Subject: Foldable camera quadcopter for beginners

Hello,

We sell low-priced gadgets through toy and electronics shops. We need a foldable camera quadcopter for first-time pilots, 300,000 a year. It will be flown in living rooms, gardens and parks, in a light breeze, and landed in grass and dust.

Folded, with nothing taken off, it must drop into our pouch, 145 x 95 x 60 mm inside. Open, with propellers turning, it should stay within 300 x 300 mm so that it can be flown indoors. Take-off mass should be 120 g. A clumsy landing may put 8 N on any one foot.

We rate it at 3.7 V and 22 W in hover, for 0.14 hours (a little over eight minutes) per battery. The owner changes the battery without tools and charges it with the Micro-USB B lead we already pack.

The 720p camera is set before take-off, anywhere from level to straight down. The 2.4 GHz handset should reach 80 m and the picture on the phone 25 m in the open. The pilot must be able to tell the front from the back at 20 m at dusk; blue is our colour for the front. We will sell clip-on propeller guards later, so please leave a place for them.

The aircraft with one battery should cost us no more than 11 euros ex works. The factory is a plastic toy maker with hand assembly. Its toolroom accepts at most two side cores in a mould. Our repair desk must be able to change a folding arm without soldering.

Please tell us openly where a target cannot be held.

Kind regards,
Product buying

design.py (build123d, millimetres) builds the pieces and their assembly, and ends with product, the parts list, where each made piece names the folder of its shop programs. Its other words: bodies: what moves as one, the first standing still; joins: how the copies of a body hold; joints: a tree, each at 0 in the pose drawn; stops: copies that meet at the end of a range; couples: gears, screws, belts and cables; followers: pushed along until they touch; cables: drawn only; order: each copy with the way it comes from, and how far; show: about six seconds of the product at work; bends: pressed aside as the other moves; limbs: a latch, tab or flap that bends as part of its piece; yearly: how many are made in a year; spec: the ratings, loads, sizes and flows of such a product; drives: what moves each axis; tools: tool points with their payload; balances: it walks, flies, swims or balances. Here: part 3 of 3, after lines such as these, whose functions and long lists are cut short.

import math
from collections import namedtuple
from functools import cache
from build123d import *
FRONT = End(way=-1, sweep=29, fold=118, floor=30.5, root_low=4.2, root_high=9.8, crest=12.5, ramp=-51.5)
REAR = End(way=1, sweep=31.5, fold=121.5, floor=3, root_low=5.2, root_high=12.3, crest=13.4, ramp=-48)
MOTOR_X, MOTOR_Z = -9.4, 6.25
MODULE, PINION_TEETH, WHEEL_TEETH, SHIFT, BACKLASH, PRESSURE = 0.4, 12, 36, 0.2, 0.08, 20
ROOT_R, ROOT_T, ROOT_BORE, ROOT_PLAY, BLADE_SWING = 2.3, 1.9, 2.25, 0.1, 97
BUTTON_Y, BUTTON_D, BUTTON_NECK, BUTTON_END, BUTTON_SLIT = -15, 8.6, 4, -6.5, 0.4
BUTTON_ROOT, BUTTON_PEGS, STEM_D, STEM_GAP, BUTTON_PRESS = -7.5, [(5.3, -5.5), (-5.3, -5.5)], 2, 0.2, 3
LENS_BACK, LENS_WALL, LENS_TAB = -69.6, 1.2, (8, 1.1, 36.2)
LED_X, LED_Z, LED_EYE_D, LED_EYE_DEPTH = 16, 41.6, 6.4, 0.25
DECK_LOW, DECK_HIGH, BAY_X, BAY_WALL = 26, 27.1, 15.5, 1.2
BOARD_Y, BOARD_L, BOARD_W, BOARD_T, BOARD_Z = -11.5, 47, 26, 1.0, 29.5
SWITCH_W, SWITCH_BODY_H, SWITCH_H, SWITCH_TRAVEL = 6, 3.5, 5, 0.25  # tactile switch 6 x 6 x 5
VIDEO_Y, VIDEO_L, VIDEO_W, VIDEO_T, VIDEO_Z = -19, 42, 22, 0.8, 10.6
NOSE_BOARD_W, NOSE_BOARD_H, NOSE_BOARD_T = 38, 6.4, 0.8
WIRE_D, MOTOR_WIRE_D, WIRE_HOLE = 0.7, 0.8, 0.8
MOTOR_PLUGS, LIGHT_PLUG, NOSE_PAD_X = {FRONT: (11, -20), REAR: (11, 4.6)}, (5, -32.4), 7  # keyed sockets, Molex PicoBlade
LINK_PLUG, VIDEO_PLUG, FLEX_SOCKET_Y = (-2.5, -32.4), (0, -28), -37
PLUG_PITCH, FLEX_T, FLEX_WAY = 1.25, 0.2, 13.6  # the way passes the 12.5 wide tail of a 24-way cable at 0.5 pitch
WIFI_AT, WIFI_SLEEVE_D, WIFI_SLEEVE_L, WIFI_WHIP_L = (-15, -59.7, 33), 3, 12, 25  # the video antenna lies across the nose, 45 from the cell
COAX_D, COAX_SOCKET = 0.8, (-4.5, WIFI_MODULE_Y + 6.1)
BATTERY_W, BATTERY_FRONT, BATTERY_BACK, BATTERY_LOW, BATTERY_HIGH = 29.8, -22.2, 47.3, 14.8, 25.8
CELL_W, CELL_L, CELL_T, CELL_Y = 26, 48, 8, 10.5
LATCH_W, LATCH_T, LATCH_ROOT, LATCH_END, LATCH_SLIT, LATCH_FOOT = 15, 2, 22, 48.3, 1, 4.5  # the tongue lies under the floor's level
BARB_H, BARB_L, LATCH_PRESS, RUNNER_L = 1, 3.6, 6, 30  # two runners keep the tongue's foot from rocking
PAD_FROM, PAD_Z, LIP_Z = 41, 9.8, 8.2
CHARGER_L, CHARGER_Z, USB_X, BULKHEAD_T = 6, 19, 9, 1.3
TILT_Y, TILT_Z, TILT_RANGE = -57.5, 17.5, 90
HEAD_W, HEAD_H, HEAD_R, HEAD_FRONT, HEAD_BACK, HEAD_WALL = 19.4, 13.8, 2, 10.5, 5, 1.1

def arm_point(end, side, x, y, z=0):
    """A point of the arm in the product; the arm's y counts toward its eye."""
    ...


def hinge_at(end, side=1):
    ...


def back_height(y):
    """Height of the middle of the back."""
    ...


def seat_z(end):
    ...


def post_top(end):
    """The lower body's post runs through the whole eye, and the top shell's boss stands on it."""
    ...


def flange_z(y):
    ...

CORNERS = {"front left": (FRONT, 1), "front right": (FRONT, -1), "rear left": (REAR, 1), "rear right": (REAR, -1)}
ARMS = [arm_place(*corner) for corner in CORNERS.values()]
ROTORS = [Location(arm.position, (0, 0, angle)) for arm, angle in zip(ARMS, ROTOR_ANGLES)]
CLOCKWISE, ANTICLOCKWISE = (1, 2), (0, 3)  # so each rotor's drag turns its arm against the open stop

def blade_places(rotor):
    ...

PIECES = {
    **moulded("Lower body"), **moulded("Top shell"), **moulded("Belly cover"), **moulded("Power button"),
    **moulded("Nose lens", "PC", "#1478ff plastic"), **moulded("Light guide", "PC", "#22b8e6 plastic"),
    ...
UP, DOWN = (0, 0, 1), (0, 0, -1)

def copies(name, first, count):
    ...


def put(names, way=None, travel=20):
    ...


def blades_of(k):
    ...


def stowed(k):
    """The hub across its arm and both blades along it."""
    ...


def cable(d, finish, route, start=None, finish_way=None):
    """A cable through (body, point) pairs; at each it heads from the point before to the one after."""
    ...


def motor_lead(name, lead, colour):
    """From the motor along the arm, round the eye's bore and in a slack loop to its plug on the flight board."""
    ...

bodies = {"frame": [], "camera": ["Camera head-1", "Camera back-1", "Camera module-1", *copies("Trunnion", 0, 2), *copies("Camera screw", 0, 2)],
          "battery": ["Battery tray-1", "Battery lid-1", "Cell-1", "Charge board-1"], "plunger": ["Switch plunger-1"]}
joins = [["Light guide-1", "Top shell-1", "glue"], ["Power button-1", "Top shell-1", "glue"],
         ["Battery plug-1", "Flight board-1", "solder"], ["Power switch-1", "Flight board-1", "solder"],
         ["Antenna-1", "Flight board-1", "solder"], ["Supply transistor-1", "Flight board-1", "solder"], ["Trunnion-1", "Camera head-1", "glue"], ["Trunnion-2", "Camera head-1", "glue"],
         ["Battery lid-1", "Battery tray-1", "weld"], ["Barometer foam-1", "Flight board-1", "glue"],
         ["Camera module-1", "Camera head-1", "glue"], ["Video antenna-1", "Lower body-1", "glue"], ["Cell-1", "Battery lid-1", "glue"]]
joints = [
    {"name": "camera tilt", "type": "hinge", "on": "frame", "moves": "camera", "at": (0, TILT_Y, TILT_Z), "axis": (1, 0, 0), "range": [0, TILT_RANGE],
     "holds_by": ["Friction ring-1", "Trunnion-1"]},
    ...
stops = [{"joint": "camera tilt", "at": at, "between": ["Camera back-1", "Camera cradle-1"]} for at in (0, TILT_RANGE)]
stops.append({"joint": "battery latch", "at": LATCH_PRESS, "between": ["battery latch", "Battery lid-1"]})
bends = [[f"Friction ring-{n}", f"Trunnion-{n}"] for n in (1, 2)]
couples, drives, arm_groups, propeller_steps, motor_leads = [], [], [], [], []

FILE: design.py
for k, (name, (end, side)) in enumerate(CORNERS.items()):
    n, shell, cover = k + 1, f"{name.capitalize()} arm-1", f"{name.capitalize()} cover-1"
    bushes, arm_screws, outward = copies("Bush", 2 * k, 2), copies("Arm screw", 5 * k, 5), tuple(ARMS[k].x_axis.direction)
    bodies[f"{name} arm"] = [shell, cover, f"Gear carrier-{n}", f"Carrier cap-{n}", f"Motor can-{n}", *bushes, *arm_screws]
    bodies[f"{name} motor"] = [f"Motor shaft-{n}", f"Pinion-{n}"]
    bodies[f"{name} rotor"] = [f"Crown wheel-{n}", f"Rotor shaft-{n}", f"Propeller hub-{n}", f"Hub cap-{n}", f"Propeller screw-{n}"]
    joins += [*([part, f"Gear carrier-{n}", "press"] for part in (*bushes, f"Motor can-{n}")), [f"Gear carrier-{n}", shell, "press"],
              [f"Detent ring-{n}", "Top shell-1", "clamp"], [f"Pinion-{n}", f"Motor shaft-{n}", "press"], [f"Crown wheel-{n}", f"Rotor shaft-{n}", "press"]]
    # an arm folds with its blades stowed, and a front arm after the rear one
    first = stowed(k) if end is REAR else {**stowed(k), **stowed(k + 2), f"{list(CORNERS)[k + 2]} fold": REAR.fold}
    joints += [
        {"name": f"{name} fold", "type": "hinge", "on": "frame", "moves": f"{name} arm", "at": (*hinge_at(end, side), (seat_z(end) + post_top(end)) / 2),
         "axis": (0, 0, -end.way * side), "range": [0, end.fold], "after": first, "holds_by": [f"Detent ring-{n}", shell]},
        {"name": f"{name} rotor", "type": "hinge", "on": f"{name} arm", "moves": f"{name} rotor", "at": arm_point(end, side, 0, 0, MOTOR_Z), "axis": UP},
        {"name": f"{name} motor", "type": "hinge", "on": f"{name} arm", "moves": f"{name} motor", "at": arm_point(end, side, MOTOR_X, 0, MOTOR_Z), "axis": outward},
    ]
    for j, (blade, place) in enumerate(zip(blades_of(k), blade_places(ROTORS[k])), 1):
        bodies[f"{name} blade {j}"] = [blade]
        joints.append({"name": f"{name} blade {j}", "type": "hinge", "on": f"{name} rotor", "moves": f"{name} blade {j}", "at": tuple(place.position),
                       "axis": UP, "range": [-BLADE_SWING, BLADE_SWING]})
        stops += [{"joint": f"{name} blade {j}", "at": at, "between": [blade, f"Propeller hub-{n}"]} for at in (-BLADE_SWING, BLADE_SWING)]
    stops += [{"joint": f"{name} fold", "at": at, "between": [shell, "Lower body-1"]} for at in (0, end.fold)]
    couples.append({"follows": f"{name} motor", "drive": f"{name} rotor", "ratio": WHEEL_TEETH / PINION_TEETH, "between": [f"Pinion-{n}", f"Crown wheel-{n}"]})
    # 0.64 mN m an ampere through 36 : 12 at 88 %. Hover: 34 g a rotor at 9,700 rpm and 1.85 A. With 0.1 ohm in leads, plug and switch and
    # 0.045 ohm in battery and supply transistor, a cell at 3.7 V gives 45 g at 11,100 rpm and 2.4 A, and hovers down to 3.1 V.
    drives.append({"joint": f"{name} rotor", "by": [f"Motor can-{n}", f"Motor shaft-{n}"], "rated": 0.003, "peak": 0.004, "speed": 67000, "brake": False})
    bends.append([f"Detent ring-{n}", shell])
    inward = tuple(-v for v in outward)
    arm_groups += [
        {"group": f"{name} motor", "steps": [put([f"Motor can-{n}", f"Motor shaft-{n}"]), put(f"Pinion-{n}", outward, 8)]},
        {"group": f"{name} drive", "steps": [put(f"Gear carrier-{n}"), put(bushes[0], DOWN), put(bushes[1], UP), put(f"Rotor shaft-{n}", DOWN),
                                             put(f"Crown wheel-{n}", UP), put(f"@{name} motor", inward, 30), put(f"Carrier cap-{n}", UP)]},
        {"group": f"{name} arm", "steps": [put(shell), put(f"@{name} drive", DOWN, 30), put(cover, DOWN), put(arm_screws, DOWN)]},
    ]
    propeller_steps += [put(f"Propeller hub-{n}", UP), put(blades_of(k), UP), put(f"Hub cap-{n}", UP), put(f"Propeller screw-{n}", UP)]
    colours = ("red pvc", "blue pvc") if k in CLOCKWISE else ("white pvc", "black pvc")
    motor_leads += [motor_lead(name, lead, colour) for lead, colour in enumerate(colours)]

order = [
    put("Lower body-1"),
    {"group": "flight board", "steps": [put("Flight board-1"), put(["Power switch-1", "Switch plunger-1"], UP), put("Battery plug-1", DOWN), put("Antenna-1", UP),
                                        put("Supply transistor-1", UP), put("Barometer foam-1", UP)]},
    put("@flight board", UP, 40), put(copies("Flight board screw", 0, 4), UP),
    {"group": "head", "steps": [put("Camera head-1"), put("Camera module-1", (0, 1, 0)), put("Camera back-1", (0, 1, 0)), put(copies("Camera screw", 0, 2), (0, 1, 0))]},
    {"group": "camera", "steps": [put("Camera cradle-1"), put("Friction ring-1", (1, 0, 0)), put("Friction ring-2", (-1, 0, 0)),
                                  put("@head", (0, -1, 0)), put("Trunnion-1", (1, 0, 0)), put("Trunnion-2", (-1, 0, 0))]},
    # the video board's three sockets are plugged on the bench, and all others from above before the top shell goes on
    {"group": "belly", "steps": [put("Belly cover-1"), put("Video board-1", UP), put(copies("Video board screw", 0, 2), UP), put("@camera", UP)]},
    put("@belly", DOWN, 30), put(copies("Belly screw", 0, 4), DOWN), put("Video antenna-1", UP),
    {"group": "nose", "steps": [put("Nose lens-1"), put("Nose board-1", (0, 1, 0))]}, put("@nose", UP),
    *arm_groups, *(put(f"@{name} arm", UP, 50) for name in reversed(CORNERS)),
    {"group": "top", "steps": [put("Top shell-1"), put("Light guide-1", DOWN, 45), put("Power button-1", DOWN, 45), put(copies("Detent ring", 0, 4), DOWN, 30)]},
    put("@top", UP, 50), put(copies("Shell screw", 0, 4), DOWN, 45), put(copies("Hinge screw", 0, 4), DOWN, 45), *propeller_steps,
    {"group": "lid", "steps": [put("Battery lid-1"), put("Cell-1", DOWN)]},
    {"group": "battery", "steps": [put("Battery tray-1"), put("Charge board-1", UP), put("@lid", UP)]},
    put("@battery", (0, 1, 0), 80),
]

# Rails: VBAT, 3.7 V from the cell through the charge board's protection and the battery plug, 6 A in hover and 10.4 A at the peak;
#   3.0 V, 60 mA from the flight board's regulator for controller, radio, inertial sensor and barometer;
#   3.3 V, 300 mA from the video board's regulator for WiFi module and camera.
# Motors: each on a low-side MOSFET of the flight board (5 A, with flyback diode), 1.85 A in hover, by two leads and a keyed 2.5 A plug; the controller
#   trims the pulse width on a full cell to keep to 2.5 A, reads each motor's back voltage in turn, and cuts all four when one is blocked.
#   Their common plus comes through the supply transistor: a resistor holds it off, and the controller turns it on, by a small N-channel MOSFET, only for flight.
# Nose LEDs: 2 x 11 mA on two wires with a keyed plug, and top strip: 2 x 4 mA, switched by the flight board. Video board: VBAT, ground and a serial pair in one four-way lead.
# Camera: flexible cable to the video board, and a coaxial lead from there to the antenna in the nose.
# The power switch is read by the controller; pulling the battery cuts everything.
# The sockets are parts of the boards; each lead is drawn through its keyed plug down to the board's face
board_top, video_top = BOARD_Z + BOARD_T, VIDEO_Z + VIDEO_T
link_way = [(*LINK_PLUG, board_top), (*LINK_PLUG, 35), (-2.5, -35.7, 38.3), (-2.5, -39, 35), (-2, -39, 25),
            (-1, -36, 20.9), (0, -32, 20.6), (*VIDEO_PLUG, 15.6), (*VIDEO_PLUG, video_top)]
# the loop behind the cradle gives the 6 mm that the full tilt takes
flex_way = [("camera", TILT_Y - 5.55, TILT_Z), ("camera", TILT_Y + HEAD_BACK, TILT_Z), ("frame", -47, TILT_Z + 0.5), ("frame", -45.3, TILT_Z + 4),
            ("frame", -43.6, TILT_Z + 6.5), ("frame", -41.8, TILT_Z + 4), ("frame", -42.2, video_top + 3), ("frame", -40.8, video_top + 0.7),
            ("frame", FLEX_SOCKET_Y - 1.5, video_top + 0.3)]
light_pins = [(LIGHT_PLUG[0] + way * PLUG_PITCH / 2, LIGHT_PLUG[1]) for way in (1, -1)]
coax_way = [(*COAX_SOCKET, video_top + 1.6), (-8.5, COAX_SOCKET[1] - 0.6, video_top + 1.6), (-10.8, -6, video_top + 1.6), (-10.8, -20, video_top + 2), (-8.5, -28, 15),
            (-6.5, -36, 20), (-6, -41, DECK_LOW), (-7, -46, 30.5), (-13, -52.5, WIFI_AT[2]), (WIFI_AT[0] - 2.4, WIFI_AT[1] + 2.4, WIFI_AT[2]), WIFI_AT]
cables = [
    *motor_leads,
    cable(COAX_D, "grey pvc", [("frame", p) for p in coax_way], (-1, 0, 0), (1, 0, 0)),
    *(cable(WIRE_D, colour, [("frame", p) for p in ((s * NOSE_PAD_X, LENS_BACK + NOSE_BOARD_T + 0.05, LED_Z), (s * NOSE_PAD_X, -62, LED_Z), (x + s - 1, -50, 40),
                                                    (x, y - 3.5, 39.5), (x, y, 36.5), (x, y, board_top))], (0, 1, 0), DOWN)
      for s, (x, y), colour in zip((1, -1), light_pins, ("red pvc", "white pvc"))),
    *(cable(WIRE_D, colour, [("frame", (x + (k - 1.5) * PLUG_PITCH, y, z)) for x, y, z in link_way], UP, DOWN)
      for k, colour in enumerate(("red pvc", "black pvc", "yellow pvc", "orange pvc"))),
    cable(FLEX_T, "amber plastic", [(body, (0, y, z)) for body, y, z in flex_way], (0, 1, 0), (0, 1, 0)),  # a flat cable 6 wide
    *(cable(1.0, colour, [("battery", (x, CELL_Y - CELL_L / 2, CHARGER_Z + 4)), ("battery", (x, CELL_Y - CELL_L / 2 - 3.2, CHARGER_Z + 0.8))], (0, -1, 0), DOWN)
      for x, colour in ((-6, "red pvc"), (-10, "black pvc"))),
]

spin = lambda turns: {f"{name} rotor": turns * 360 * (-1 if k in CLOCKWISE else 1) for k, name in enumerate(CORNERS)}
stow = {joint: value + spin(4).get(joint, 0) for k in range(4) for joint, value in stowed(k).items()}
folded = lambda which: {f"{name} fold": end.fold for name, (end, _) in CORNERS.items() if end is which}

product = {
    "name": "Folding camera quadcopter",
    "yearly": 300000,
    "pieces": PIECES,
    "bodies": bodies,
    "joins": joins,
    "joints": joints,
    "stops": stops,
    "couples": couples,
    "drives": drives,
    "bends": bends,
    "limbs": [
        {"name": "battery latch", "of": "Battery tray-1", "at": (0, LATCH_ROOT, BATTERY_LOW - LATCH_T / 2), "axis": (1, 0, 0), "range": [0, LATCH_PRESS],
         "box": [(-LATCH_W / 2 - 0.4, LATCH_ROOT, LIP_Z - 0.4), (LATCH_W / 2 + 0.4, LATCH_END + 0.4, BATTERY_LOW + 0.4)]},
        {"name": "power button", "of": "Power button-1", "at": (0, BUTTON_ROOT, (back_height(BUTTON_ROOT) + flange_z(BUTTON_ROOT)) / 2), "axis": (1, 0, 0), "range": [0, BUTTON_PRESS],
         "box": [(-BUTTON_D / 2 - 0.3, BUTTON_Y - BUTTON_D / 2 - 0.3, BOARD_Z + SWITCH_H), (BUTTON_D / 2 + 0.3, BUTTON_ROOT, 50)]},
    ],
    "followers": [{"joint": "power switch", "between": ["Switch plunger-1", "power button"], "toward": -1}],
    "cables": cables,
    "order": order,
    "tools": [{"on": "Camera module-1", "at": (0, TILT_Y - HEAD_FRONT, TILT_Z), "payload_kg": 0}],
    "balances": True,
    "show": [
        {"move": {"power button": BUTTON_PRESS}, "seconds": 0.2},
        {"move": {"power button": 0}, "seconds": 0.2},
        {"light": True, "seconds": 0.3},
        {"move": {**spin(2), "camera tilt": 70}, "seconds": 1.5, "steady": True},
        {"move": {**spin(4), "camera tilt": 0}, "seconds": 1.5, "steady": True},
        {"move": stow, "seconds": 0.8},
        {"move": folded(REAR), "seconds": 1},
        {"move": folded(FRONT), "seconds": 1},
    ],
    "spec": {"grams": 120, "volts": 3.7, "watts": 22, "run_hours": 0.14, "size": [None, None, 52]},
}
